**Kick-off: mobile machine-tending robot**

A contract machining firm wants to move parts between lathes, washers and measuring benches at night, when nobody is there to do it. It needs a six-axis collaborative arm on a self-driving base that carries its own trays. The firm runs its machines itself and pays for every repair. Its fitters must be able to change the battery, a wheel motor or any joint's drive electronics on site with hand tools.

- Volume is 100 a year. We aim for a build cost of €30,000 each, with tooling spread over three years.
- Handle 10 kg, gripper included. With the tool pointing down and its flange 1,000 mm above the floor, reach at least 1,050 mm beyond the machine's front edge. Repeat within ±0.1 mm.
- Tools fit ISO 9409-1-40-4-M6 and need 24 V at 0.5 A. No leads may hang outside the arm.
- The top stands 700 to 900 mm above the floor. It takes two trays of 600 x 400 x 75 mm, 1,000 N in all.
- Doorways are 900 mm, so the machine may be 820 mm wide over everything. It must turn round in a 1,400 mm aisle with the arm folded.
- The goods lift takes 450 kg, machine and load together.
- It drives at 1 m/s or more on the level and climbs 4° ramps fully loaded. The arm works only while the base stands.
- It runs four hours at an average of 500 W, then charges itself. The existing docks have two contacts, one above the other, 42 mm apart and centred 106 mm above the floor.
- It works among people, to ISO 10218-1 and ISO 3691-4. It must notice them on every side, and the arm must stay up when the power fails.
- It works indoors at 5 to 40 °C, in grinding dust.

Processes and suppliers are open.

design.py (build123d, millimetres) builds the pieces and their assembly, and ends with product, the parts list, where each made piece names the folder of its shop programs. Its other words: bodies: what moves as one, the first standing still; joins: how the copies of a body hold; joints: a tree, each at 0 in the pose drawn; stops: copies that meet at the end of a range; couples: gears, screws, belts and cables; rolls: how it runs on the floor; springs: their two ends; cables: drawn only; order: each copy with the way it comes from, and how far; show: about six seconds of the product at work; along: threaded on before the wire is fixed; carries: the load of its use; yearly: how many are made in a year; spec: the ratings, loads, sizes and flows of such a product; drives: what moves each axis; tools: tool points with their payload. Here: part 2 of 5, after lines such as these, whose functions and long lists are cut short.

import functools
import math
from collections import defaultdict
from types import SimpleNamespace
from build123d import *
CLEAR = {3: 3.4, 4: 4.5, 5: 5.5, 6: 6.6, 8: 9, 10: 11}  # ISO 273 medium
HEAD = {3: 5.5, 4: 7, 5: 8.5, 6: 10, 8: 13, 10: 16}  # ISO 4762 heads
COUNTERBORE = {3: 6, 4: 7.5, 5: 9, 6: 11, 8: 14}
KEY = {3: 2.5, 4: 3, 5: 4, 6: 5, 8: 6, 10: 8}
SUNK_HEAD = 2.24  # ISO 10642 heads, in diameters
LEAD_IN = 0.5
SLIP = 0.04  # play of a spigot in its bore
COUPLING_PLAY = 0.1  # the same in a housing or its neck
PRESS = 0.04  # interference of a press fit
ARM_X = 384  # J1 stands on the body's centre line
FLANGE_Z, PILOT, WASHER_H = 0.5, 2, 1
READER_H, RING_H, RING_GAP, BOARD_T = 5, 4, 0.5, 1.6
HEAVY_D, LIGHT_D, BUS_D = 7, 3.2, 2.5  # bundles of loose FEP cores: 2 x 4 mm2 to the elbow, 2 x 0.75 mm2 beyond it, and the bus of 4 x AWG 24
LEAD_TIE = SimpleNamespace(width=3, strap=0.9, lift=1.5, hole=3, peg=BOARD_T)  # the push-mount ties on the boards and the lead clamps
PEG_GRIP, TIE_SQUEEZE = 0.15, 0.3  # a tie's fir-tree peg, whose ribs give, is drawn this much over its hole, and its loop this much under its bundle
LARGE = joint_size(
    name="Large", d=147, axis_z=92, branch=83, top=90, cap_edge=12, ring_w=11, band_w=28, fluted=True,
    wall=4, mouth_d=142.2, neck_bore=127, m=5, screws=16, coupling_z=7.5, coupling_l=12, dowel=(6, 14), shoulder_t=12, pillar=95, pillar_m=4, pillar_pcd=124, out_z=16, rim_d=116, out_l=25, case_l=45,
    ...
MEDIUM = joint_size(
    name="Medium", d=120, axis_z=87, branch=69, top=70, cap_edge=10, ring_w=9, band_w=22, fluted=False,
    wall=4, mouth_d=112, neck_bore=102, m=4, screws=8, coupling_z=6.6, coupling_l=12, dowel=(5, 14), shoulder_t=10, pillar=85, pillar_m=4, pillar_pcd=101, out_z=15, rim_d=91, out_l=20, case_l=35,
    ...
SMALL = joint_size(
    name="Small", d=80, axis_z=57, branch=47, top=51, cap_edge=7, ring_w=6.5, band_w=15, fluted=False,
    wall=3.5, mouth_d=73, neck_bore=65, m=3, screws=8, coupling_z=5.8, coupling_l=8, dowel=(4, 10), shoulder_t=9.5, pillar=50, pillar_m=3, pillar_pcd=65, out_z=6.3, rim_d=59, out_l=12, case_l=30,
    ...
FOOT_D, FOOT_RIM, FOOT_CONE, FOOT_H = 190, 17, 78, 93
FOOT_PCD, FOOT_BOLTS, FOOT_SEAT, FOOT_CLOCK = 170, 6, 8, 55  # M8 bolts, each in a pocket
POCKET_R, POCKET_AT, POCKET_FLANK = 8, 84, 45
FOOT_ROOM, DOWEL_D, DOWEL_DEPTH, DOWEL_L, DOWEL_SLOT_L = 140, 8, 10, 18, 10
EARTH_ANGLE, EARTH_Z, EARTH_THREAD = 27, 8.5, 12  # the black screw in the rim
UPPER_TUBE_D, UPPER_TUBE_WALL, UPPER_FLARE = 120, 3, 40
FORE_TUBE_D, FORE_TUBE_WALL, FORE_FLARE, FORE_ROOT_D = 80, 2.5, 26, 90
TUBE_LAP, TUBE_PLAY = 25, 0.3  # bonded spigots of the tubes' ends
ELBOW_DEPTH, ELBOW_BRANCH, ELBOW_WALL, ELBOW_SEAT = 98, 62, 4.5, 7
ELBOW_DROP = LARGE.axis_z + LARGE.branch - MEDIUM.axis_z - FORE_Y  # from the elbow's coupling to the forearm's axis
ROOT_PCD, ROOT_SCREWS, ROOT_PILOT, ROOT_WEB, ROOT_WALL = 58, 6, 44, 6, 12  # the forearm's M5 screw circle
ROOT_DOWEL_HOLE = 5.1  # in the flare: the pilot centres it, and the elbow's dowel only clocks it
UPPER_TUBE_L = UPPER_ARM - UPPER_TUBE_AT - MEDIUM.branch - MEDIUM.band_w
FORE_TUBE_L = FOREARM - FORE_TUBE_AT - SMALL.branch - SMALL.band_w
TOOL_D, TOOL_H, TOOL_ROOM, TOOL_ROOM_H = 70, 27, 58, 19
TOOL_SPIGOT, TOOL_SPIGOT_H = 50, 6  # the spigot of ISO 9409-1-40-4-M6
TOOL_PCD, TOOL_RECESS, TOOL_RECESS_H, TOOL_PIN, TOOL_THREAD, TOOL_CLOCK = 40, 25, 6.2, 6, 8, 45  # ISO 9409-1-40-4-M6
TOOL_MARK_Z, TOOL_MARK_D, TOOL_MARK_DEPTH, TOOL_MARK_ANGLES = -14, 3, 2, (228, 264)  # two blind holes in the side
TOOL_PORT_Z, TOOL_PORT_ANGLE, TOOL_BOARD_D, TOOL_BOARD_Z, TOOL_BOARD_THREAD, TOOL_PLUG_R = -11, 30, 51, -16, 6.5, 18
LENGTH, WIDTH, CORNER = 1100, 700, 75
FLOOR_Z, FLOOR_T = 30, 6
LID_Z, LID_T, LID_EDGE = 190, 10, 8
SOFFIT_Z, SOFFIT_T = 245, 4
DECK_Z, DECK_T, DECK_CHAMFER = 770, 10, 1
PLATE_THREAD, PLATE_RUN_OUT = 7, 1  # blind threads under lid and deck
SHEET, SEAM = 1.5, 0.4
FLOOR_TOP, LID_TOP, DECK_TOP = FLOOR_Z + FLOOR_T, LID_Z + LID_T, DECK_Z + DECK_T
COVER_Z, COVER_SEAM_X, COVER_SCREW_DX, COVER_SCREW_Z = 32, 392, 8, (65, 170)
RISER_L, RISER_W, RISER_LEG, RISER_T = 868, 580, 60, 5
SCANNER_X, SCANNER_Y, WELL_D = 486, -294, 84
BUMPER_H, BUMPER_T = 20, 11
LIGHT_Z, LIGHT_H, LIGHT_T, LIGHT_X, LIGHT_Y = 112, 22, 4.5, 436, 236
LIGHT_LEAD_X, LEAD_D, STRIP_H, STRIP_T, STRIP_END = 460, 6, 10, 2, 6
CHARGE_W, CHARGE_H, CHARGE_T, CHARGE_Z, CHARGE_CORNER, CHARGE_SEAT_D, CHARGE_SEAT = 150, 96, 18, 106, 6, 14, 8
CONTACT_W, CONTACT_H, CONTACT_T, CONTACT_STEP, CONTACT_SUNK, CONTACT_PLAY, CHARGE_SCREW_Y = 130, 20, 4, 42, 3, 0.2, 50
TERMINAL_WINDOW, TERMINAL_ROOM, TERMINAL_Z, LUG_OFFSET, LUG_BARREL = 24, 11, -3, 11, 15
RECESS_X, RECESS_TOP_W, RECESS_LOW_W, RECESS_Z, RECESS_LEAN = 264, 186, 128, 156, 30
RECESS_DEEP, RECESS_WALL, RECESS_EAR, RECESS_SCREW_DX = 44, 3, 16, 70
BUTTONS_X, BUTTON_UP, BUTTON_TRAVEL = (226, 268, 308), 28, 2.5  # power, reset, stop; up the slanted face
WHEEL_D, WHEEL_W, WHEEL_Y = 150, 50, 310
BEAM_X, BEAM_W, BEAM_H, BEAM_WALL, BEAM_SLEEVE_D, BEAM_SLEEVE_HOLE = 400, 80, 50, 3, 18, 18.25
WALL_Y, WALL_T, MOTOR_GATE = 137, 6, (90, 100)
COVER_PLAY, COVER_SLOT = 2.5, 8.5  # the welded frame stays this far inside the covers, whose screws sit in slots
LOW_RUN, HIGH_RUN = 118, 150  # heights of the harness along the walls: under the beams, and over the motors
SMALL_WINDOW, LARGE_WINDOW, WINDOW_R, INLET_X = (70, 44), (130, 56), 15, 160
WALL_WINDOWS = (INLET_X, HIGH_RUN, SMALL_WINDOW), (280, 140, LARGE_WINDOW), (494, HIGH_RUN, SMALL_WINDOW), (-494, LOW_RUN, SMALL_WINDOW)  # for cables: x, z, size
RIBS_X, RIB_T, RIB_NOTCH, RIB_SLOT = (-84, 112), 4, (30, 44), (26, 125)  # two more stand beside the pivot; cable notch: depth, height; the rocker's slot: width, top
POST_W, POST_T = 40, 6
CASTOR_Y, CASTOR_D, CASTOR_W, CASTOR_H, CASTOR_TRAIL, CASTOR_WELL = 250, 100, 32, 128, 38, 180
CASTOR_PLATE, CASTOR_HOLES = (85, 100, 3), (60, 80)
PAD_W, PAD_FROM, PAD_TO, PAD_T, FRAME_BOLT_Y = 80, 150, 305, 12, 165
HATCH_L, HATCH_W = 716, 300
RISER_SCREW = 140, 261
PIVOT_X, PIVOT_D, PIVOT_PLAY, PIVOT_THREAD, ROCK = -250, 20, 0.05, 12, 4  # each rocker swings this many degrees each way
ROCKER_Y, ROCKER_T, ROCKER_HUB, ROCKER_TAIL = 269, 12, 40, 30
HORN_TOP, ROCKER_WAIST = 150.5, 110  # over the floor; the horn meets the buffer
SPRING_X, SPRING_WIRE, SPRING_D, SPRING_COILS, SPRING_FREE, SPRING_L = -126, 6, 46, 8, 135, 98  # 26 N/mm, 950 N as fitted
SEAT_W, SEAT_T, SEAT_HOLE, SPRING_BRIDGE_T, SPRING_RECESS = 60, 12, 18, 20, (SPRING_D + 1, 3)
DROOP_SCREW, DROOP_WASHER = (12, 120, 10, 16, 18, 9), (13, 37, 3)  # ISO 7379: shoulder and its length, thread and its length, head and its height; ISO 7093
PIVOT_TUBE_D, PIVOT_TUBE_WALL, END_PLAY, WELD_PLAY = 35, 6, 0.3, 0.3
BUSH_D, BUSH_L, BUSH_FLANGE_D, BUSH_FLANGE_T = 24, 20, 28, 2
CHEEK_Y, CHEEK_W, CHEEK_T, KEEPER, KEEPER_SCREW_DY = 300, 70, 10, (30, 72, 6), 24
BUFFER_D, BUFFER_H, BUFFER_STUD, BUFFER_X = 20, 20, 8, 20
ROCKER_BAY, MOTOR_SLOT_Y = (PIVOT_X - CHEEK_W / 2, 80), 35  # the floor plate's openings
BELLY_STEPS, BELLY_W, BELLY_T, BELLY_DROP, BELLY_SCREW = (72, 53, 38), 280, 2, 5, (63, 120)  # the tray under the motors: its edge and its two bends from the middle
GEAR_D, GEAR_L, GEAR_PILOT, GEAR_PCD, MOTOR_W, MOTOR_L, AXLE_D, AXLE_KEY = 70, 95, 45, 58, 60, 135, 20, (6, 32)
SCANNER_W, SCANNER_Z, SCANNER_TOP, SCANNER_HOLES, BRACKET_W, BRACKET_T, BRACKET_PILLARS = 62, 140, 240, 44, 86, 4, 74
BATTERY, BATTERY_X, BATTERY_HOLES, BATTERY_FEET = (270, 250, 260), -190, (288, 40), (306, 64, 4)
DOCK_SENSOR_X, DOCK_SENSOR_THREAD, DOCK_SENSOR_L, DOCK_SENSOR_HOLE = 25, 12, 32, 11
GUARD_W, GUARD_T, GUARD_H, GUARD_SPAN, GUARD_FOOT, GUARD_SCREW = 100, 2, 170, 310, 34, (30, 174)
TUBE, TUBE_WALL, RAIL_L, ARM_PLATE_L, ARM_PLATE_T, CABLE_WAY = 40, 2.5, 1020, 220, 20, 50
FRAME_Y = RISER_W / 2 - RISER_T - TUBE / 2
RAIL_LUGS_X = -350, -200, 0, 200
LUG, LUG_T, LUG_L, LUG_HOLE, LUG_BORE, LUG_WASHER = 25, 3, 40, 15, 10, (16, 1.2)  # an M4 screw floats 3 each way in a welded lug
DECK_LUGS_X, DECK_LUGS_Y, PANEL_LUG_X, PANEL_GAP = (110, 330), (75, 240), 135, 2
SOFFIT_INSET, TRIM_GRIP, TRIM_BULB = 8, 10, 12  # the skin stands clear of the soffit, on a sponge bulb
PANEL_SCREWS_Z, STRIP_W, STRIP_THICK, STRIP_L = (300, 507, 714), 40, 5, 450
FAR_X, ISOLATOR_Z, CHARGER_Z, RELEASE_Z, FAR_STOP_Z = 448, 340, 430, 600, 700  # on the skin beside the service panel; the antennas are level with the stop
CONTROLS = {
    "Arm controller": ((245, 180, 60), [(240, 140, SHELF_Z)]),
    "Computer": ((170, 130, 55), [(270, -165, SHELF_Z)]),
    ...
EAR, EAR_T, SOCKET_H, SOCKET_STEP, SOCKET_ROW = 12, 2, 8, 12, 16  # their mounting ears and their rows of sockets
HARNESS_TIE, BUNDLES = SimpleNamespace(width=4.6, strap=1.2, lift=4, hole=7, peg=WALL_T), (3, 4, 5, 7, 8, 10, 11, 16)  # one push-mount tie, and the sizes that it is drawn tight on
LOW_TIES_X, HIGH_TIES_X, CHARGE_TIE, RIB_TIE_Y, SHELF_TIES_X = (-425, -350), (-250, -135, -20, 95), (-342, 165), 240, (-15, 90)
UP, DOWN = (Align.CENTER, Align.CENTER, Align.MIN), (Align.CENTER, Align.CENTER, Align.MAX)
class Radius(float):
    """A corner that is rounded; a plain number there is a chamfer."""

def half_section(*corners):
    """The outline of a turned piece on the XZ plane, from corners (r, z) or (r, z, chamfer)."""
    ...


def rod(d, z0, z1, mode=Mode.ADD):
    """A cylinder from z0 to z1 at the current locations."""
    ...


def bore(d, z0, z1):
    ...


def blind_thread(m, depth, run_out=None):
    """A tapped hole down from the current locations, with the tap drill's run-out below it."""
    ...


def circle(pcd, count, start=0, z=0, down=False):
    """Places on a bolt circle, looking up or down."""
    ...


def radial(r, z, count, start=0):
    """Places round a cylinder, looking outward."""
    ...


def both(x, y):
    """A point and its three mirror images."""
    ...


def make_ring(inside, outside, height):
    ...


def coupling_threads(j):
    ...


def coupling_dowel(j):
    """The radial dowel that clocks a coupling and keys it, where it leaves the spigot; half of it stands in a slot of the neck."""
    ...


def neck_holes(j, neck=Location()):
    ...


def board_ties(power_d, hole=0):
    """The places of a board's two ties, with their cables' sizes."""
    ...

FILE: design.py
def make_encoder_ring(inside, outside):
    """Bonded on its seat and against its shoulder with retaining compound, so that the track on its rim is unbroken."""
    with BuildPart() as ring:
        revolve(half_section((inside / 2, 0, 0.15), (outside / 2, 0), (outside / 2, RING_H), (inside / 2, RING_H)), Axis.Z)
    return ring.part


def make_cable_tie(bundle, tie):
    """A closed strap on a ratchet head with a fir-tree peg, drawn tight round leads that run along y. The peg's ribs are drawn as a plain round"""
    with BuildPart() as piece:
        with BuildSketch(Plane.XZ):
            Rectangle(max(tie.hole + 1, 0.7 * bundle), tie.lift + bundle / 4, align=(Align.CENTER, Align.MIN))
            with Locations((0, tie.lift + bundle / 2)):
                Circle(bundle / 2 + tie.strap)
                Circle((bundle - TIE_SQUEEZE) / 2, mode=Mode.SUBTRACT)
        extrude(amount=tie.width / 2, both=True)
        rod(1.6 * tie.hole, 0, tie.lift / 2)
        rod(tie.hole + PEG_GRIP, -tie.peg, 0)
    return piece.part


def make_pillar(m, length):
    with BuildPart() as pillar:
        with BuildSketch():
            RegularPolygon(HEAD[m] / 2, 6, major_radius=False, rotation=30)
        extrude(amount=length)
        rod(m, -2 * m, 0)
        bore(m, length - 8, length)
    return pillar.part


# ---------------------------------------------------------------- foot, links and tool flange
def foot_bolts(z):
    return circle(FOOT_PCD, FOOT_BOLTS, 0, z)


def foot_dowels(z, down=False):
    return circle(FOOT_PCD, 2, 90, z, down)


def foot_slot():
    """The first dowel locates the foot in a reamed hole. The second only clocks it, in this slot that points at the first"""
    with BuildSketch() as slot:
        SlotOverall(DOWEL_SLOT_L, DOWEL_D + SLIP)
    return slot.face().moved(foot_dowels(0)[1])


def earth_screw():
    return radial(FOOT_D / 2, EARTH_Z, 1, EARTH_ANGLE)[0]


def pocket_outline():
    """A bolt pocket in plan: a vee with a round root, open to the outside."""
    reach, flank = FOOT_D / 2 + POCKET_R, math.radians(POCKET_FLANK)
    apex = POCKET_AT - POCKET_R / math.sin(flank)
    with BuildSketch() as outline:
        Polygon((apex, 0), (reach, (apex - reach) * math.tan(flank)), (reach, (reach - apex) * math.tan(flank)), align=None)
        fillet(outline.vertices().sort_by(Axis.X)[0], POCKET_R)
    return outline.sketch


def make_foot():
    """The hollow cone under J1, with six bolt pockets."""
    j, top = LARGE, FOOT_H + LARGE.lap
    with BuildPart() as foot:
        revolve(half_section(
            (FOOT_ROOM / 2, 0, 1), (FOOT_D / 2, 0, LEAD_IN), (FOOT_D / 2, FOOT_RIM), (j.r, FOOT_CONE, Radius(30)), (j.r, FOOT_H), (j.neck_d / 2, FOOT_H), (j.neck_d / 2, top, 0.3),
            (j.neck_bore / 2, top, LEAD_IN), (j.neck_bore / 2, FOOT_CONE), (FOOT_ROOM / 2, FOOT_CONE - 20)), Axis.Z)
        for bolt in circle(0, FOOT_BOLTS, 0, FOOT_RIM):
            extrude(pocket_outline().moved(bolt), FOOT_CONE, dir=(0, 0, 1), mode=Mode.SUBTRACT)
        with Locations(*foot_bolts(FOOT_RIM - FOOT_SEAT)):
            bore(COUNTERBORE[8], 0, FOOT_SEAT)
            bore(CLEAR[8], -FOOT_RIM, 0)
        with Locations(foot_dowels(0)[0]):
            bore(DOWEL_D, 0, DOWEL_DEPTH)
        chamfer(foot.edges(Select.LAST).group_by(Axis.Z)[0], LEAD_IN)
        extrude(foot_slot(), DOWEL_DEPTH, mode=Mode.SUBTRACT)
        chamfer(foot.edges(Select.LAST).group_by(Axis.Z)[0], LEAD_IN)
        neck_holes(j, Pos(0, 0, FOOT_H))
        with Locations(earth_screw()):
            blind_thread(6, EARTH_THREAD)
    return foot.part


def tube_end(j, tube_d, tube_wall, flare=0):
    """A tube's bonded end: a spigot for a housing's neck, the band's seat, a flare if the tube is slimmer, and the tube's spigot."""
    spigot, lap, inner = (j.neck_bore - COUPLING_PLAY) / 2, (tube_d - TUBE_PLAY) / 2 - tube_wall, round(j.coupling_r - j.coupling_l - 0.5)
    tube_z = j.band_w + flare
    flared = ((j.r, j.band_w), (j.r, j.band_w + 3), (tube_d / 2, j.band_w + 0.6 * flare, Radius(40)), (tube_d / 2, tube_z)) if flare else ()
    with BuildPart() as end:
        revolve(half_section(
            (inner, FLANGE_Z, LEAD_IN), (spigot, FLANGE_Z, LEAD_IN), (spigot, j.lap), (j.neck_d / 2, j.lap), (j.neck_d / 2, j.band_w), *flared,
            (lap, tube_z), (lap, tube_z + TUBE_LAP, 1), (min(lap - 2.5, spigot), tube_z + TUBE_LAP), (min(lap - 2.5, spigot), j.band_w + 4), (inner, j.lap + 2)), Axis.Z)
        with Locations(*coupling_threads(j)):
            bore(j.m, inner - j.neck_bore / 2 - 1, 1)
        with Locations(coupling_dowel(j)):
            bore(j.dowel[0], inner - j.neck_bore / 2 - 1, 1)
    return end.part


def make_shoulder_flare():
    return tube_end(LARGE, UPPER_TUBE_D, UPPER_TUBE_WALL, UPPER_FLARE)


def make_upper_tube_end():
    return tube_end(MEDIUM, UPPER_TUBE_D, UPPER_TUBE_WALL)


def make_forearm_end():
    return tube_end(SMALL, FORE_TUBE_D, FORE_TUBE_WALL)


def make_upper_tube():
    return make_ring(UPPER_TUBE_D - 2 * UPPER_TUBE_WALL, UPPER_TUBE_D, UPPER_TUBE_L)


def make_forearm_tube():
    return make_ring(FORE_TUBE_D - 2 * FORE_TUBE_WALL, FORE_TUBE_D, FORE_TUBE_L)


def root_screws(z):
    return circle(ROOT_PCD, ROOT_SCREWS, 0, z)


def root_dowel(z):
    return circle(ROOT_PCD, 1, 180 / ROOT_SCREWS, z)[0]


def make_forearm_flare():
    """The forearm's root: screwed to the elbow from inside, then bonded into the tube."""
    lap, pilot = (FORE_TUBE_D - TUBE_PLAY) / 2 - FORE_TUBE_WALL, (ROOT_PILOT - SLIP) / 2
    with BuildPart() as flare:
        revolve(half_section(
            (pilot - 3, -3, LEAD_IN), (pilot, -3, LEAD_IN), (pilot, 0), (FORE_ROOT_D / 2, 0, 0.3), (FORE_ROOT_D / 2, 4), (FORE_TUBE_D / 2, 0.7 * FORE_FLARE, Radius(30)), (FORE_TUBE_D / 2, FORE_FLARE),
            (lap, FORE_FLARE), (lap, FORE_FLARE + TUBE_LAP, 1), (lap - 3, FORE_FLARE + TUBE_LAP), (lap - 3, ROOT_WEB), (pilot - 3, ROOT_WEB, LEAD_IN)), Axis.Z)
        with Locations(*root_screws(0)):
            bore(CLEAR[5], 0, ROOT_WEB)
        with Locations(root_dowel(0)):
            bore(ROOT_DOWEL_HOLE, 0, ROOT_WEB)
    return flare.part


def root_plane():
    """The elbow's face for the forearm, looking along the forearm."""
    return Plane((ELBOW_BRANCH, 0, -ELBOW_DROP), x_dir=(0, 0, 1), z_dir=(1, 0, 0))


def elbow_body(wall, top, end):
    """The elbow's dome, up to z = top, and its branch, to x = end; with a wall, the hollow in them."""
    r, depth = MEDIUM.r - wall, ELBOW_DEPTH - wall
    with BuildPart() as body:
        with BuildSketch(Plane.XZ.rotated((0, 0, 180))):
            with BuildLine():
                Spline((r, -2), (0.93 * r, -0.45 * depth), (0.66 * r, -0.83 * depth), (0, -depth), tangents=((0, -1), (-1, 0)))
                Polyline((0, -depth), (0, top), (r, top), (r, -2))
            make_face()
        revolve(axis=Axis.Z)
        with Locations(Pos(0, 0, -ELBOW_DROP) * Rot(0, 90, 0)):
            rod(FORE_ROOT_D - 2 * wall, 0, end)
    return body.part


def elbow_room(top, end, stock=0):
    j = MEDIUM
    with BuildPart() as room:
        add(elbow_body(ELBOW_WALL, -1, ELBOW_BRANCH - ROOT_WALL))
        split(bisect_by=Plane.YZ.offset(ELBOW_BRANCH - ROOT_WALL), keep=Keep.BOTTOM)
        split(bisect_by=Plane.XY.offset(1 - ELBOW_SEAT), keep=Keep.BOTTOM)
        rod(j.neck_bore - 2 * stock, -ELBOW_SEAT, top)
        with Locations(root_plane()):
            rod(ROOT_PILOT - 2 * stock, -ROOT_WALL - 1, end)
    return room.part


@functools.cache
def make_elbow():
    """The cast bend between J3's output and the forearm; z as in the joint."""
    j = MEDIUM
    with BuildPart() as elbow:
        add(elbow_body(0, 0, ELBOW_BRANCH))
        rod(j.neck_d, 0, j.lap)
        add(elbow_room(2 * j.lap, 1), mode=Mode.SUBTRACT)
        for mouth, d in ((Pos(0, 0, j.lap), j.neck_bore), (root_plane().location, ROOT_PILOT)):
            with Locations(mouth):
                Cone(d / 2 - LEAD_IN, d / 2 + LEAD_IN, 2 * LEAD_IN, align=DOWN, mode=Mode.SUBTRACT)
        neck_holes(j)
        with Locations(*[root_plane().location * place for place in root_screws(0)]):
            bore(5, -ROOT_WALL - 1, 0)
        with Locations(root_plane().location * root_dowel(0)):
            bore(j.dowel[0], -ROOT_WALL - 1, 0)
    return elbow.part


def tool_threads():
    return circle(TOOL_PCD, 4, TOOL_CLOCK + 45, -TOOL_H - TOOL_SPIGOT_H, True)


def tool_pin():
    return circle(TOOL_PCD, 1, TOOL_CLOCK, -TOOL_H - TOOL_SPIGOT_H, True)[0]


def tool_port():
    return radial(TOOL_D / 2, TOOL_PORT_Z, 1, TOOL_PORT_ANGLE)[0]


def tool_marks():
    return [radial(TOOL_D / 2, TOOL_MARK_Z, 1, angle)[0] for angle in TOOL_MARK_ANGLES]


def tool_board_screws(z):
    return circle(TOOL_PCD, 2, TOOL_CLOCK + 90, z)


def make_tool_flange():
    """ISO 9409-1-40-4-M6, with room for the tool board and a side port for the tool's M8 socket; z as in the joint."""
    j, face = SMALL, -TOOL_H - TOOL_SPIGOT_H
    with BuildPart() as flange:
        revolve(half_section(
            (0, face + TOOL_RECESS_H), (TOOL_RECESS / 2, face + TOOL_RECESS_H), (TOOL_RECESS / 2, face, 1), (TOOL_SPIGOT / 2, face, 1), (TOOL_SPIGOT / 2, -TOOL_H), (TOOL_D / 2, -TOOL_H, LEAD_IN),
            (TOOL_D / 2, -1.5), (j.r - 0.5, -1.5, LEAD_IN), (j.r - 0.5, 0), (j.neck_d / 2, 0), (j.neck_d / 2, j.lap, 0.3), (j.neck_bore / 2, j.lap, LEAD_IN),
            (j.neck_bore / 2, -0.5), (TOOL_ROOM / 2, -4), (TOOL_ROOM / 2, -TOOL_ROOM_H), (0, -TOOL_ROOM_H)), Axis.Z)
        with Locations(*tool_threads()):
            blind_thread(6, TOOL_THREAD)
        with Locations(tool_pin()):
            bore(TOOL_PIN, -TOOL_THREAD, 0)
        neck_holes(j)
        with Locations(tool_port()):
            bore(8, -8, 0)
        with Locations(*tool_marks()):
            bore(TOOL_MARK_D, -TOOL_MARK_DEPTH, 1)
        with Locations(*tool_board_screws(-TOOL_ROOM_H)):
            blind_thread(3, TOOL_BOARD_THREAD)
    return flange.part


def make_tool_board():
    """Makes 24 V for the tool, and ends the CAN bus"""
    with BuildPart() as board:
        rod(TOOL_BOARD_D, 0, BOARD_T)
        with Locations(*tool_board_screws(0)):
            bore(3.2, 0, BOARD_T)
        with Locations(*[place for place, _ in board_ties(BUS_D)]):
            bore(LEAD_TIE.hole, 0, BOARD_T)
    return board.part


def make_tool_socket():
    with BuildPart() as socket:
        rod(8, -9, 0)
        rod(10, 0, 3)
        bore(6.4, -3, 3)
    return socket.part


# ---------------------------------------------------------------- the chassis frame, welded
BEAM_Z, BEAM_L = LID_Z - BEAM_H, WIDTH - 2 * (SHEET + POST_T)
FRAME_BOLTS, CASTORS, RISER_SCREWS = both(BEAM_X, FRAME_BOLT_Y), both(BEAM_X, CASTOR_Y), both(*RISER_SCREW)
CASTOR_SCREWS, BELLY_SCREWS = both(CASTOR_HOLES[0] / 2, CASTOR_HOLES[1] / 2), both(*BELLY_SCREW)
AXLE_Z, WALL_FACE, ROCKER_MIDDLE = WHEEL_D / 2, WALL_Y + WALL_T / 2, ROCKER_Y + ROCKER_T / 2
WALL_PIVOT, CHEEK_PIVOT = (PIVOT_X, AXLE_Z - FLOOR_TOP), (0, AXLE_Z - FLOOR_TOP)
BUFFERS, SPRING_Y, LIGHT_LEAD_Z = [(BUFFER_X, side * ROCKER_MIDDLE) for side in (-1, 1)], ROCKER_Y - SEAT_W / 2, LIGHT_Z + LIGHT_H / 2
RIB_STATIONS = PIVOT_X - (CHEEK_W + RIB_T) / 2, PIVOT_X + (CHEEK_W + RIB_T) / 2, *RIBS_X
WALL_TIES = [*[(x, LOW_RUN) for x in (*LOW_TIES_X, BEAM_X)], *[(x, HIGH_RUN) for x in HIGH_TIES_X], CHARGE_TIE]
GUARD_SCREWS = [(BATTERY_X + x, y) for x, y in both(*GUARD_SCREW)]

BATTERY_SCREWS = [(BATTERY_X + x, y) for x, y in both(BATTERY_HOLES[0] / 2, BATTERY_HOLES[1] / 2)]
RECESS_SCREWS = [(RECESS_X + side * RECESS_SCREW_DX, RECESS_DEEP + RECESS_EAR / 2 - WIDTH / 2) for side in (-1, 1)]
WELLS = [(SCANNER_X, SCANNER_Y), (-SCANNER_X, -SCANNER_Y)]
BRACKET_HOLES = [(x, y) for x, y in both(BRACKET_PILLARS / 2, BRACKET_PILLARS / 2) if x < 0 or y > 0]
SCANNER_PILLARS = [(end * (SCANNER_X + x), end * (SCANNER_Y + y)) for end in (1, -1) for x, y in BRACKET_HOLES]


def outline(inset=0):
    """The body's plan, drawn in by inset."""
    with BuildSketch() as plan:
        RectangleRounded(LENGTH - 2 * inset, WIDTH - 2 * inset, CORNER - inset)
    return plan.sketch


def ear_holes(name):
    length, width, _ = CONTROLS[name][0]
    holes = both((length + EAR) / 2, width / 2 - EAR)
    return holes if length > 150 else holes[::3]


def control_screws(z):
    """The screws of all controls that stand at height z."""
    return [(x + dx, y + dy) for name, (_, places) in CONTROLS.items() for x, y, level in places if level == z for dx, dy in ear_holes(name)]


def make_floor_plate():
    """Each rocker comes up through it with its pivot tube, spring, wheel and motor."""
    bay_y = ROCKER_MIDDLE - RIB_SLOT[0] / 2
    with BuildPart() as plate:
        with BuildSketch():
            add(outline(SHEET + COVER_PLAY))
            with Locations(*CASTORS):
                Circle(CASTOR_WELL / 2, mode=Mode.SUBTRACT)
            for x, width, y in ((sum(ROCKER_BAY) / 2, ROCKER_BAY[1] - ROCKER_BAY[0], bay_y), (PIVOT_X, PIVOT_TUBE_D + 9, WALL_FACE),
                                (SPRING_X, SEAT_W + 8, ROCKER_Y - SEAT_W - 4), (0, MOTOR_GATE[0], MOTOR_SLOT_Y)):
                with Locations((x, y + WIDTH / 2), (x, -y - WIDTH / 2)):
                    RectangleRounded(width, WIDTH, 6, mode=Mode.SUBTRACT)
        extrude(amount=FLOOR_T)
        with Locations(*BATTERY_SCREWS):
            bore(6, 0, FLOOR_T)
        with Locations(*control_screws(FLOOR_TOP), *BELLY_SCREWS):
            bore(4, 0, FLOOR_T)
    return plate.part


def belly_line():
    half = [(x, -BELLY_T / 2 - drop) for x, drop in zip(BELLY_STEPS, (0, 0, BELLY_DROP))]
    return [(-x, z) for x, z in half] + half[::-1]


def make_belly_plate():
    """A shallow tray that closes the floor under the wheel motors, and leaves them room to drop."""
    with BuildPart() as plate:
        add(bent_strip(belly_line(), BELLY_T, BELLY_W))
        with Locations(*BELLY_SCREWS):
            bore(CLEAR[4], -BELLY_T, 0)
    return plate.part


def make_long_wall():
    """Stands on the floor plate and backs both end covers. The beams lie in its notches, the wheel motor passes through its gate, and it bears the inner end of a rocker's pin."""
    with BuildPart() as wall:
        with BuildSketch():
            Rectangle(LENGTH - 2 * (SHEET + COVER_PLAY), LID_Z - FLOOR_TOP, align=(Align.CENTER, Align.MIN))
            RectangleRounded(MOTOR_GATE[0], 2 * MOTOR_GATE[1], 10, mode=Mode.SUBTRACT)
            with Locations((-BEAM_X, LID_Z - FLOOR_TOP), (BEAM_X, LID_Z - FLOOR_TOP)):
                Rectangle(BEAM_W + 1, 2 * BEAM_H, mode=Mode.SUBTRACT)
            with Locations((0, -FLOOR_TOP)):
                for x, z, size in WALL_WINDOWS:
                    with Locations((x, z)):
                        RectangleRounded(*size, WINDOW_R, mode=Mode.SUBTRACT)
                with Locations(*WALL_TIES):
                    Circle(HARNESS_TIE.hole / 2, mode=Mode.SUBTRACT)
        extrude(amount=WALL_T)
        with Locations(WALL_PIVOT):
            bore(PIVOT_D, 0, WALL_T)
    return wall.part


def make_side_rib():
    """Runs from a long wall out to the side cover, which it backs; cables pass through its notch, and the rocker through its slot. Two carry the cheek, and two the spring's bridge."""
    with BuildPart() as rib:
        with BuildSketch():
            Rectangle(WIDTH / 2 - SHEET - COVER_PLAY - WALL_FACE, LID_Z - FLOOR_TOP, align=Align.MIN)
            with Locations((0, HIGH_RUN - FLOOR_TOP)):
                RectangleRounded(2 * RIB_NOTCH[0], RIB_NOTCH[1], WINDOW_R, mode=Mode.SUBTRACT)
            with Locations((RIB_TIE_Y - WALL_FACE, HIGH_RUN - FLOOR_TOP)):
                Circle(HARNESS_TIE.hole / 2, mode=Mode.SUBTRACT)
            with Locations((ROCKER_MIDDLE - WALL_FACE, 0)):
                RectangleRounded(RIB_SLOT[0], 2 * (RIB_SLOT[1] - FLOOR_TOP), 8, mode=Mode.SUBTRACT)
        extrude(amount=RIB_T / 2, both=True)
    return rib.part


def make_spring_bridge():
    """Welded between two ribs, recess down. It takes the top of a rocker's spring and the droop screw, whose axis is its origin."""
    rear, front = RIB_STATIONS[1] + RIB_T / 2, RIB_STATIONS[2] - RIB_T / 2
    with BuildPart() as bridge:
        with Locations((rear - SPRING_X, 0)):
            Box(front - rear, SEAT_W, SPRING_BRIDGE_T, align=(Align.MIN, Align.CENTER, Align.MIN))
        bore(SPRING_RECESS[0], SPRING_BRIDGE_T - SPRING_RECESS[1], SPRING_BRIDGE_T)
        bore(DROOP_SCREW[2], 0, SPRING_BRIDGE_T)
    return bridge.part


def keeper_screws(y=0):
    return [(0, y + side * KEEPER_SCREW_DY) for side in (-1, 1)]


def make_pivot_cheek():
    """Bears the outer end of a rocker's pin; its hole and the wall's are reamed in line after welding."""
    with BuildPart() as cheek:
        Box(CHEEK_W, LID_Z - FLOOR_TOP, CHEEK_T, align=(Align.CENTER, Align.MIN, Align.MIN))
        with Locations(CHEEK_PIVOT):
            bore(PIVOT_D, 0, CHEEK_T)
        with Locations(*keeper_screws(CHEEK_PIVOT[1])):
            bore(8, 0, CHEEK_T)
    return cheek.part


def box_tube(width, height, wall, length):
    """A length of box section along z, from its middle."""
    with BuildPart() as tube:
        with BuildSketch():
            RectangleRounded(width, height, 2 * wall)
            RectangleRounded(width - 2 * wall, height - 2 * wall, wall, mode=Mode.SUBTRACT)
        extrude(amount=length / 2, both=True)
    return tube.part


def across(height, stations):
    """Places along the +y wall of a box section, looking out."""
    return [Pos(0, height / 2, z) * Rot(-90, 0, 0) for z in stations]


def make_cross_beam():
    with BuildPart() as beam:
        add(box_tube(BEAM_W, BEAM_H, BEAM_WALL, BEAM_L))
        with Locations(*across(BEAM_H, (-FRAME_BOLT_Y, FRAME_BOLT_Y))):
            bore(BEAM_SLEEVE_HOLE, -BEAM_H, 0)
    return beam.part


def make_beam_sleeve():
    """Takes the clamping force of a cabinet bolt through the hollow beam."""
    return make_ring(CLEAR[10], BEAM_SLEEVE_D, BEAM_H)


def make_castor_pad():
    """Its origin lies over a castor's swivel axis; the cabinet's bolt ends in it too."""
    with BuildPart() as pad:
        with BuildSketch():
            with Locations((0, (PAD_FROM + PAD_TO) / 2 - CASTOR_Y)):
                RectangleRounded(PAD_W, PAD_TO - PAD_FROM, 6)
        extrude(amount=PAD_T)
        with Locations(*CASTOR_SCREWS):
            bore(8, 0, PAD_T)
        with Locations((0, FRAME_BOLT_Y - CASTOR_Y)):
            bore(10, 0, PAD_T)
    return pad.part


def post_screws():
    return [(side * COVER_SCREW_DX, z - FLOOR_TOP) for side in (-1, 1) for z in COVER_SCREW_Z]


def make_cover_post():
    with BuildPart() as post:
        Box(POST_W, LID_Z - FLOOR_TOP, POST_T, align=(Align.CENTER, Align.MIN, Align.MIN))
        with Locations(*post_screws()):
            bore(5, 0, POST_T)
        with Locations((0, LIGHT_LEAD_Z - FLOOR_TOP)):
            bore(HARNESS_TIE.hole, 0, POST_T)
    return post.part


def bent_strip(points, thickness, width):
    """A strip of sheet, bent at a radius of one thickness; points are the corners of its middle line on the XZ plane."""
    with BuildPart() as strip:
        with BuildSketch(Plane.XZ):
            with BuildLine():
                FilletPolyline(*points, radius=1.5 * thickness)
            trace(line_width=thickness)
        extrude(amount=width / 2, both=True)
    return strip.part


def scanner_holes():
    return both(SCANNER_HOLES / 2, SCANNER_HOLES / 2)[::3]


def make_scanner_bracket():
    """Hangs from the lid on three pillars, and comes down with its scanner once the end cover is off."""
    with BuildPart() as bracket:
        with BuildSketch() as plate:
            Rectangle(BRACKET_W, BRACKET_W)
            corners = plate.vertices().sort_by_distance((BRACKET_W, -BRACKET_W, 0))
            fillet(corners[0], 40)
            fillet(corners[1:], 6)
        extrude(amount=-BRACKET_T)
        for holes, m in ((scanner_holes(), 4), (BRACKET_HOLES, 3)):
            with Locations(*holes):
                bore(CLEAR[m], -BRACKET_T, 0)
    return bracket.part


# ---------------------------------------------------------------- the wheel drives
def gear_screws(z):
    return circle(GEAR_PCD, 4, 45, z)


def make_wheel_carrier():
    """The side plate of a rocker: the gearmotor at its origin, the pivot tube through its tail, and the spring's seat halfway between. x as in the body, y is up."""
    low, top, waist = -ROCKER_HUB, HORN_TOP - AXLE_Z, ROCKER_WAIST - AXLE_Z
    nose, horn, tail = ROCKER_HUB + 5, BUFFER_X - BUFFER_D, PIVOT_X - ROCKER_TAIL
    with BuildPart() as carrier:
        with BuildSketch() as shape:
            Polygon((nose, low), (nose, top), (horn, top), (horn + waist - top, waist), (tail, ROCKER_TAIL), (tail, -ROCKER_TAIL), (horn + waist - top, low), align=None)
            fillet(shape.vertices(), 10)
        extrude(amount=ROCKER_T)
        bore(GEAR_PILOT, 0, ROCKER_T)
        with Locations(*gear_screws(0)):
            bore(CLEAR[5], 0, ROCKER_T)
        with Locations((PIVOT_X, 0)):
            bore(PIVOT_TUBE_D + WELD_PLAY, 0, ROCKER_T)
    return carrier.part


def make_spring_seat():
    """Welded to the carrier's inner face. The droop screw passes through it with room to swing."""
    with BuildPart() as seat:
        Box(SEAT_W, SEAT_W, SEAT_T, align=UP)
        bore(SPRING_RECESS[0], SEAT_T - SPRING_RECESS[1], SEAT_T)
        bore(SEAT_HOLE, 0, SEAT_T)
    return seat.part


def make_wheel_spring():
    """A compression spring with closed ends, drawn as the tube that it fills."""
    return make_ring(SPRING_D - 2 * SPRING_WIRE, SPRING_D, SPRING_L)


def make_droop_screw():
    """ISO 7379. Its washer stops the rocker when the wheel hangs, and keeps the spring in its seats."""
    shoulder, length, m, thread, head, height = DROOP_SCREW
    with BuildPart() as screw:
        revolve(half_section((0, -length - thread), (m / 2, -length - thread, 1), (m / 2, -length), (shoulder / 2, -length), (shoulder / 2, 0), (head / 2, 0), (head / 2, height, 1), (0, height)), Axis.Z)
        with BuildSketch(Plane.XY.offset(height)):
            RegularPolygon(KEY[8] / 2, 6, major_radius=False)
        extrude(amount=-0.55 * height, mode=Mode.SUBTRACT)
    return screw.part


PIVOT_TUBE_L, PIN_L = CHEEK_Y - WALL_FACE - 2 * (BUSH_FLANGE_T + END_PLAY), CHEEK_Y + CHEEK_T - WALL_FACE + WALL_T


def bush_seats():
    """The pivot tube's ends, looking out."""
    return [turn * Pos(0, 0, PIVOT_TUBE_L / 2) for turn in (Rot(0, 0, 0), Rot(180, 0, 0))]


def make_pivot_tube():
    """Its seats are reamed in line after welding."""
    with BuildPart() as tube:
        Cylinder(PIVOT_TUBE_D / 2, PIVOT_TUBE_L)
        Cylinder(PIVOT_TUBE_D / 2 - PIVOT_TUBE_WALL, PIVOT_TUBE_L, mode=Mode.SUBTRACT)
        with Locations(*bush_seats()):
            bore(BUSH_D, -BUSH_L, 0)
            Cone(BUSH_D / 2, BUSH_D / 2 + LEAD_IN, LEAD_IN, align=DOWN, mode=Mode.SUBTRACT)
    return tube.part


def make_pivot_bush():
    inner, outer, low = PIVOT_D / 2, (BUSH_D + PRESS) / 2, BUSH_FLANGE_T - BUSH_L
    with BuildPart() as bush:
        revolve(half_section((inner, low, LEAD_IN), (outer, low, LEAD_IN), (outer, 0), (BUSH_FLANGE_D / 2, 0), (BUSH_FLANGE_D / 2, BUSH_FLANGE_T), (inner, BUSH_FLANGE_T, LEAD_IN)), Axis.Z)
    return bush.part


def make_pivot_pin():
    """The screw in its end holds it to the keeper, by which it is also drawn out."""
    r = (PIVOT_D - PIVOT_PLAY) / 2
    with BuildPart() as pin:
        revolve(half_section((0, -PIN_L), (r, -PIN_L, 1), (r, 0, 1), (0, 0)), Axis.Z)
        blind_thread(8, PIVOT_THREAD)
    return pin.part


def make_pin_keeper():
    with BuildPart() as keeper:
        with BuildSketch():
            RectangleRounded(*KEEPER[:2], 6)
            with Locations((0, 0), *keeper_screws()):
                Circle(CLEAR[8] / 2, mode=Mode.SUBTRACT)
        extrude(amount=KEEPER[2])
    return keeper.part


def make_buffer():
    with BuildPart() as buffer:
        rod(BUFFER_D, 0, BUFFER_H)
        rod(6, -BUFFER_STUD, 0)
    return buffer.part


HUB_Z = WHEEL_Y - WHEEL_W / 2 - ROCKER_Y  # the wheel's inner face, from the gearbox's seat


def make_gearmotor():
    """Servo motor with brake and encoder, on a planetary gearbox."""
    with BuildPart() as case:
        rod(GEAR_D, -GEAR_L, 0)
        chamfer(case.edges().filter_by(GeomType.CIRCLE), 1)
        rod(GEAR_PILOT - SLIP, 0, 6)
        with BuildSketch(Plane.XY.offset(-GEAR_L)):
            RectangleRounded(MOTOR_W, MOTOR_W, 8)
        extrude(amount=-MOTOR_L)
        with Locations((MOTOR_W / 2, 0, 30 - GEAR_L - MOTOR_L), (-MOTOR_W / 2, 0, 30 - GEAR_L - MOTOR_L)):
            Box(12, 20, 44)  # sockets
        with Locations((0, MOTOR_W / 2, 15 - GEAR_L - MOTOR_L)):
            Box(8, 45, 6, align=(Align.CENTER, Align.MIN, Align.CENTER))  # the brake's release lever, reached through the service opening
        bore(AXLE_D + 6.2, -30, 6)
        with Locations(*gear_screws(0)):
            bore(5, -12, 0)
    return case.part


def make_axle():
    """The gearbox's output shaft with its key."""
    end = HUB_Z + WHEEL_W - 9
    with BuildPart() as axle:
        rod(AXLE_D + 6, -29.8, HUB_Z)
        rod(AXLE_D - SLIP, HUB_Z, end)
        chamfer(axle.edges().sort_by(Axis.Z)[-1], 1)
        with Locations((0, AXLE_D / 2 - 0.5, HUB_Z + 2)):
            Box(AXLE_KEY[0], AXLE_KEY[0], AXLE_KEY[1], align=UP)
        bore(8, end - 19, end)
    return axle.part


def make_wheel():
    with BuildPart() as wheel:
        rim, bore_r = WHEEL_D / 2, AXLE_D / 2
        revolve(half_section(
            (bore_r, 0, LEAD_IN), (22, 0), (24, 12), (rim - 20, 12), (rim - 18, 0), (rim, 0, Radius(2)), (rim, WHEEL_W, Radius(2)), (rim - 18, WHEEL_W),
            (rim - 20, WHEEL_W - 20), (24, WHEEL_W - 20), (22, WHEEL_W - 8), (bore_r, WHEEL_W - 8)), Axis.Z)
        with Locations((0, bore_r - 0.2, 0)):
            Box(AXLE_KEY[0] + SLIP, AXLE_KEY[0], WHEEL_W, align=UP, mode=Mode.SUBTRACT)  # DIN 6885 keyway
    return wheel.part


def make_castor_plate():
    with BuildPart() as plate:
        with BuildSketch():
            RectangleRounded(*CASTOR_PLATE[:2], 7.5)
            with GridLocations(*CASTOR_HOLES, 2, 2):
                Circle(CLEAR[8] / 2, mode=Mode.SUBTRACT)
        extrude(amount=-CASTOR_PLATE[2])
        rod(58, -7.5, -CASTOR_PLATE[2])  # upper race
        rod(12, -15.7, -7.5)  # king pin
        rod(18, -18.7, -15.7)
    return plate.part


def castor_axle():
    return Pos(-CASTOR_TRAIL, 0, CASTOR_D / 2 - CASTOR_H) * Rot(90, 0, 0)


def make_castor_fork():
    with BuildPart() as fork:
        with BuildSketch(Plane.XZ):
            Polygon((32, -13), (-32, -13), (-CASTOR_TRAIL - 13, -80), (-CASTOR_TRAIL - 6, -90), (-CASTOR_TRAIL + 8, -89), (32, -23), align=None)
        extrude(amount=24.5, both=True)
        with Locations((0, 0, -15.5)):
            Box(2 * CASTOR_D, 44, CASTOR_H, align=DOWN, mode=Mode.SUBTRACT)
        rod(62, -13, -7.7)  # lower race
        bore(12.2, -16, 0)
        with Locations(castor_axle()):
            rod(10, -24.5, 24.5)
            rod(16, 24.5, 30)
            rod(16, -30, -24.5)
    return fork.part


def make_castor_wheel():
    with BuildPart() as wheel:
        with Locations(castor_axle()):
            rod(CASTOR_D, -CASTOR_W / 2, CASTOR_W / 2)
            fillet(wheel.edges().filter_by(GeomType.CIRCLE), 5)
            bore(0.7 * CASTOR_D, 7, CASTOR_W)
            bore(0.7 * CASTOR_D, -CASTOR_W, -7)
            rod(22, -21.8, 21.8)
            bore(10.2, -22, 22)
    return wheel.part


# ---------------------------------------------------------------- the chassis's outside
def lid_outline():
    with BuildSketch() as plan:
        add(outline())
        with Locations((RECESS_X, -WIDTH / 2)):
            RectangleRounded(RECESS_TOP_W + 4 * RECESS_WALL, 2 * RECESS_DEEP, 9, mode=Mode.SUBTRACT)
    return plan.sketch


def make_chassis_lid():
    """The chassis's top with its rounded edge, the scanners' wells and the notch of the button recess."""
    with BuildPart() as lid:
        extrude(outline(), LID_T)
        fillet(lid.edges().group_by(Axis.Z)[-1], LID_EDGE)
        extrude(lid_outline(), LID_T, mode=Mode.INTERSECT)
        with BuildSketch():
            RectangleRounded(HATCH_L, HATCH_W, WINDOW_R)
        extrude(amount=LID_T, mode=Mode.SUBTRACT)
        for places, d in ((WELLS, WELL_D), (FRAME_BOLTS, CLEAR[10]), (RISER_SCREWS, 8), (GUARD_SCREWS + BUFFERS, 6)):
            with Locations(*places):
                bore(d, 0, LID_T)
        for places, m in ((RECESS_SCREWS, 4), (SCANNER_PILLARS, 3)):  # from below
            with Locations(*[Pos(x, y) * Rot(180, 0, 0) for x, y in places]):
                blind_thread(m, PLATE_THREAD, PLATE_RUN_OUT)
    return lid.part


def recess_front(grow):
    """The button recess seen from the side, grown by its wall; x from its middle, y is the height."""
    flare = (RECESS_TOP_W - RECESS_LOW_W) / 2 / (LID_TOP - RECESS_Z)
    low, high = RECESS_Z - grow, LID_TOP + 5
    half = lambda z: RECESS_LOW_W / 2 + flare * (z - RECESS_Z) + grow * math.hypot(1, flare)
    with BuildSketch() as front:
        Polygon((-half(low), low), (half(low), low), (half(high), high), (-half(high), high), align=None)
        fillet(front.vertices().group_by(Axis.Y)[0], 8 + grow)
    return front.sketch


def make_side_cover(notched=False):
    """x along the body, y is the height."""
    with BuildPart() as cover:
        with BuildSketch():
            with Locations((0, COVER_Z)):
                Rectangle(2 * COVER_SEAM_X - SEAM, LID_Z - COVER_Z, align=(Align.CENTER, Align.MIN))
            if notched:
                add(recess_front(RECESS_WALL + 0.3).moved(Pos(RECESS_X, 0)), mode=Mode.SUBTRACT)
            with Locations(*[(side * (COVER_SEAM_X - COVER_SCREW_DX), z) for side in (-1, 1) for z in COVER_SCREW_Z]):
                SlotOverall(COVER_SLOT, CLEAR[5], mode=Mode.SUBTRACT)
        extrude(amount=SHEET)
    return cover.part


def make_button_side_cover():
    return make_side_cover(notched=True)


def wrapped(inset_outer, inset_inner, x_from, y_to=WIDTH):
    """A strip of the body's plan between two insets, beyond x_from and short of y_to."""
    with BuildSketch() as strip:
        add(outline(inset_outer))
        add(outline(inset_inner), mode=Mode.SUBTRACT)
        with Locations((x_from, y_to)):
            Rectangle(2 * LENGTH, 3 * WIDTH, align=(Align.MIN, Align.MAX), mode=Mode.INTERSECT)
    return strip.sketch


def on_side(side, x, z):
    """A place on the outside of a long side, looking out; its y is up."""
    return Location(Plane((x, side * WIDTH / 2, z), x_dir=(-side, 0, 0), z_dir=(0, side, 0)))


def on_end(side, y, z):
    return Location(Plane((side * LENGTH / 2, y, z), x_dir=(0, side, 0), z_dir=(side, 0, 0)))


def end_cover_holes(dock):
    """Places and sizes: the lights' and the bumper's leads, and the charging block's screws, terminals and sensor."""
    holes = [(on_side(side, LIGHT_LEAD_X, LIGHT_LEAD_Z), LEAD_D) for side in (-1, 1)]
    holes += [(on_end(1, WALL_Y - 30, FLOOR_Z + BUMPER_H - 6), LEAD_D)]
    if dock:
        holes += [(on_end(1, side * CHARGE_SCREW_Y, CHARGE_Z), CLEAR[5]) for side in (-1, 1)]
        holes += [(on_end(1, 0, CHARGE_Z + side * CONTACT_STEP / 2), TERMINAL_WINDOW) for side in (-1, 1)]
        holes += [(on_end(1, DOCK_SENSOR_X, CHARGE_Z), DOCK_SENSOR_HOLE)]
    return holes


def make_end_cover(dock=False):
    with BuildPart() as cover:
        extrude(wrapped(0, SHEET, COVER_SEAM_X + SEAM / 2).moved(Pos(0, 0, COVER_Z)), LID_Z - COVER_Z, dir=(0, 0, 1))
        for place, d in end_cover_holes(dock):
            with Locations(place):
                bore(d, -SHEET - 1, 1)
        with BuildSketch(*[on_side(side, COVER_SEAM_X + COVER_SCREW_DX, z) for side in (-1, 1) for z in COVER_SCREW_Z]):
            SlotOverall(COVER_SLOT, CLEAR[5])
        extrude(amount=-SHEET, mode=Mode.SUBTRACT)
    return cover.part


def make_dock_end_cover():
    return make_end_cover(dock=True)


def make_bumper():
    """A rubber switching edge round one end."""
    with BuildPart() as bumper:
        extrude(wrapped(-BUMPER_T, 0, COVER_SEAM_X).moved(Pos(0, 0, FLOOR_Z)), BUMPER_H, dir=(0, 0, 1))
        nose = bumper.faces().filter_by(Axis.X).sort_by(Axis.X)[-1].edges().filter_by(Axis.Y)
        fillet(nose, 8)
    return bumper.part


def make_light_lens():
    """Wraps a corner; the channel behind it takes the LED strip."""
    with BuildPart() as lens:
        extrude(wrapped(-LIGHT_T, 0, LIGHT_X, -LIGHT_Y), LIGHT_H / 2, both=True)
        extrude(wrapped(-STRIP_T, 1, LIGHT_X + STRIP_END, -LIGHT_Y - STRIP_END), STRIP_H / 2 + 0.3, both=True, mode=Mode.SUBTRACT)
    return lens.part


def make_led_strip():
    with BuildPart() as strip:
        extrude(wrapped(0.4 - STRIP_T, 0, LIGHT_X + STRIP_END + 1, -LIGHT_Y - STRIP_END - 1), STRIP_H / 2, both=True)
    return strip.part


def recess_face(behind=0):
    """The slanted face of the buttons, from its lower edge."""
    lean = math.radians(RECESS_LEAN)
    return Plane((0, 0, RECESS_Z), x_dir=(1, 0, 0), z_dir=(0, -math.cos(lean), math.sin(lean))).offset(-behind)


def button_places():
    return [recess_face().location * Pos(x - RECESS_X, BUTTON_UP) for x in BUTTONS_X]


def make_button_recess():
    """Fills the notch in side cover and lid. Its origin lies on the floor, in the side's plane, under its middle."""
    with BuildPart() as pocket:
        extrude(recess_front(0).moved(Location(Plane.XZ.offset(1))), RECESS_DEEP, dir=(0, 1, 0))
        split(bisect_by=recess_face(), keep=Keep.TOP)
    with BuildPart() as room:
        extrude(recess_front(0).moved(Location(Plane.XZ)), 2 * RECESS_DEEP, dir=(0, 1, 0))
        with Locations((0, 0, RECESS_Z + 1)):
            Box(RECESS_TOP_W, 3 * RECESS_DEEP, 10, align=DOWN)
        split(bisect_by=recess_face(RECESS_WALL), keep=Keep.BOTTOM)
        split(bisect_by=Plane.XY.offset(LID_TOP - RECESS_WALL), keep=Keep.BOTTOM)
        split(bisect_by=Plane.XZ.offset(-RECESS_WALL), keep=Keep.BOTTOM)
    with BuildPart() as recess:
        with BuildSketch(Plane.XY.offset(LID_Z)) as top:
            Rectangle(RECESS_TOP_W + 4 * RECESS_WALL - 0.6, RECESS_DEEP - 0.3, align=(Align.CENTER, Align.MIN))
            fillet(top.vertices().group_by(Axis.Y)[-1], 9)
        extrude(amount=LID_T)
        fillet(recess.edges().filter_by(Axis.X).group_by(Axis.Z)[-1].sort_by(Axis.Y)[0], LID_EDGE)
        with BuildSketch(Plane.XZ):
            add(recess_front(RECESS_WALL))
            Rectangle(2 * RECESS_TOP_W, 2 * LID_Z, mode=Mode.INTERSECT)
        extrude(amount=0.3 - RECESS_DEEP)
        add([pocket.part, room.part], mode=Mode.SUBTRACT)
        for x, y in RECESS_SCREWS:  # ears under the lid
            with Locations((x - RECESS_X, RECESS_DEEP - 8, LID_Z - 4)):
                Box(RECESS_EAR + 8, RECESS_EAR + 8, 4, align=(Align.CENTER, Align.MIN, Align.MIN))
                Box(RECESS_EAR + 8, 7.7, LID_T + 2, align=(Align.CENTER, Align.MIN, Align.MIN))
            with Locations((x - RECESS_X, y + WIDTH / 2)):
                bore(CLEAR[4], LID_Z - 4, LID_Z)
        for place, d in zip(button_places(), (19.4, 19.4, 22.4)):
            with Locations(place):
                bore(d, -RECESS_WALL - 0.5, 0.5)
    return recess.part


def make_button_body():
    with BuildPart() as body:
        rod(22, 0, 2)
        chamfer(body.edges().sort_by(Axis.Z)[-1], 1)
        rod(19, -16, 0)
        rod(17, -30, -16)
        bore(17.2, -1 - BUTTON_TRAVEL, 2)
    return body.part


def make_button_cap():
    with BuildPart() as cap:
        rod(17, -1, 4)
        fillet(cap.edges().sort_by(Axis.Z)[-1], 1.5)
    return cap.part


def make_panel_nut(thread, across, height):
    with BuildPart() as nut:
        with BuildSketch():
            RegularPolygon(across / 2, 6, major_radius=False)
            Circle(thread / 2, mode=Mode.SUBTRACT)
        extrude(amount=-height)
    return nut.part


def make_stop_body():
    with BuildPart() as body:
        rod(29, 0, 8)
        rod(22, -14, 0)
        rod(21, -44, -14)  # two normally closed contacts
        bore(22.2, 5 - BUTTON_TRAVEL, 8)
    return body.part


def make_stop_head():
    with BuildPart() as head:
        revolve(half_section((0, 5), (11, 5), (11, 13), (19, 15, 1), (19, 24, Radius(4)), (10, 27), (9, 26), (7, 26), (6, 27.5), (0, 28)), Axis.Z)
    return head.part


def make_scanner_body():
    top = LID_TOP + 2 - SCANNER_Z
    with BuildPart() as body:
        with BuildSketch():
            RectangleRounded(SCANNER_W, SCANNER_W, 16)
        extrude(amount=LID_Z - SCANNER_Z - 4)
        rod(SCANNER_W + 10, LID_Z - SCANNER_Z - 4, top)
        chamfer(body.edges().sort_by(Axis.Z)[-1], 2)
        with Locations(*scanner_holes()):
            bore(4, 0, 9)
    return body.part


def make_scanner_window():
    low, high = LID_TOP + 2 - SCANNER_Z, SCANNER_TOP - SCANNER_Z
    with BuildPart() as window:
        revolve(half_section((0, low), (27, low), (31, high - 12), (33, high - 10), (33, high, 2), (0, high)), Axis.Z)
    return window.part


CONTACT_SCREWS = [(x, 0) for x in (-CHARGE_SCREW_Y, 0, CHARGE_SCREW_Y)]


def contact_outline(play=0):
    with BuildSketch() as plate:
        RectangleRounded(CONTACT_W + 2 * play, CONTACT_H + 2 * play, 3 + play)
    return plate.sketch


def dock_sensor(z=0):
    """On the charging block's back, looking into the chassis."""
    return Pos(DOCK_SENSOR_X, 0, z) * Rot(180, 0, 0)


def make_charging_block():
    """The insulator of the two charging plates; z points out of the end cover."""
    with BuildPart() as block:
        with BuildSketch():
            RectangleRounded(CHARGE_W, CHARGE_H, CHARGE_CORNER)
        extrude(amount=CHARGE_T)
        chamfer(block.edges().group_by(Axis.Z)[-1], 1)
        for y in (-CONTACT_STEP / 2, CONTACT_STEP / 2):
            extrude(contact_outline(CONTACT_PLAY).moved(Pos(0, y, CHARGE_T)), -CONTACT_SUNK, mode=Mode.SUBTRACT)
            with Locations((-CHARGE_SCREW_Y, y), (CHARGE_SCREW_Y, y)):
                bore(5, 0, CHARGE_T)
            with Locations((0, y)):
                bore(TERMINAL_ROOM, 0, CHARGE_T)  # for the nut that clamps the terminal screw to the plate
        with Locations((-CHARGE_SCREW_Y, 0), (CHARGE_SCREW_Y, 0)):
            bore(CLEAR[5], 0, CHARGE_T)
            bore(CHARGE_SEAT_D, CHARGE_T - CHARGE_SEAT, CHARGE_T)
        with Locations(dock_sensor()):  # M8 x 1
            bore(8, -DOCK_SENSOR_THREAD, 0)
            bore(7, -DOCK_SENSOR_THREAD - 2, 0)
    return block.part


def make_dock_sensor():
    """Senses the dock's magnet through the block"""
    with BuildPart() as sensor:
        rod(8, 0, DOCK_SENSOR_L)
        chamfer(sensor.edges().filter_by(GeomType.CIRCLE), LEAD_IN)
    return sensor.part


def make_charging_plate():
    with BuildPart() as plate:
        extrude(contact_outline(), CONTACT_T)
        with Locations(*[(x, y, CONTACT_T) for x, y in CONTACT_SCREWS]):
            CounterSinkHole(CLEAR[5] / 2, SUNK_HEAD * 5 / 2, counter_sink_angle=90)
    return plate.part

def make_cable_lug():
    """An angled ring lug"""
    with BuildPart() as lug:
        with BuildSketch():
            with Locations((LUG_OFFSET / 2, 0)):
                SlotCenterToCenter(LUG_OFFSET, 10)
        extrude(amount=-1)
        bore(5.3, -1, 0)
        with Locations((LUG_OFFSET, 0)):
            rod(8, -LUG_BARREL, -1)
    return lug.part


# ---------------------------------------------------------------- the cabinet
def riser(length, patterns):
    """A mitred length of the angle that stands in the scanner slot; x along it, its outer face on y = 0."""
    with BuildPart() as angle:
        with BuildSketch(Plane.YZ):
            Polygon((0, 0), (RISER_LEG, 0), (RISER_LEG, RISER_T), (RISER_T, RISER_T), (RISER_T, SOFFIT_Z - LID_TOP), (0, SOFFIT_Z - LID_TOP), align=None)
        extrude(amount=length / 2, both=True)
        for side in (-1, 1):
            split(bisect_by=Plane((side * length / 2, 0, 0), z_dir=(side, 1, 0)), keep=Keep.BOTTOM)
        for holes, d in patterns:
            with Locations(*holes):
                bore(d, 0, RISER_T)
    return angle.part


LONG_RISER_HOLES = [([(x, RISER_W / 2 - y) for x, y in RISER_SCREWS if y > 0], CLEAR[8])]
SHORT_RISER_HOLES = [([(side * FRAME_BOLT_Y, RISER_L / 2 - BEAM_X) for side in (-1, 1)], CLEAR[10])]
UPRIGHT_Z = LID_TOP + RISER_T
UPRIGHT_L, CROSS_RAIL_L = DECK_Z - TUBE - UPRIGHT_Z, 2 * FRAME_Y - TUBE
DECK_SCREWS = [(x, FRAME_Y + TUBE / 2 + LUG_HOLE) for x in RAIL_LUGS_X]
DECK_LUGS = [on_side(-1, end * x, 0) for end in (-1, 1) for x in DECK_LUGS_X] + [on_end(end, side * y, 0) for end in (-1, 1) for side in (-1, 1) for y in DECK_LUGS_Y]
PANEL_LUGS = [on_side(1, end * PANEL_LUG_X, 0) for end in (-1, 1)]
STRIP_SCREWS = [(STRIP_W / 4, z - PANEL_SCREWS_Z[1]) for z in PANEL_SCREWS_Z]
FAR_STOP, (ISOLATOR, CHARGER, RELEASE) = on_side(1, FAR_X, FAR_STOP_Z), [on_side(1, -FAR_X, z) for z in (ISOLATOR_Z, CHARGER_Z, RELEASE_Z)]
ANTENNAS = on_side(1, -FAR_X, FAR_STOP_Z), on_end(1, 0, FAR_STOP_Z)
FOOT_PLACE = Pos(ARM_X, 0, DECK_TOP) * Rot(0, 0, FOOT_CLOCK + 180)


def lug_screws(lugs):
    return [tuple((place * Pos(0, 0, -SHEET - LUG_HOLE)).position)[:2] for place in lugs]


def make_long_riser():
    return riser(RISER_L, LONG_RISER_HOLES)


def make_short_riser():
    return riser(RISER_W, SHORT_RISER_HOLES)


def make_soffit():
    """The cabinet's underside, over the scanner slot"""
    with BuildPart() as soffit:
        with BuildSketch():
            add(outline(SOFFIT_INSET))
            Rectangle(RISER_L - 2 * RISER_T + 1, RISER_W - 2 * RISER_T + 1, mode=Mode.SUBTRACT)
        extrude(amount=SOFFIT_T)
    return soffit.part
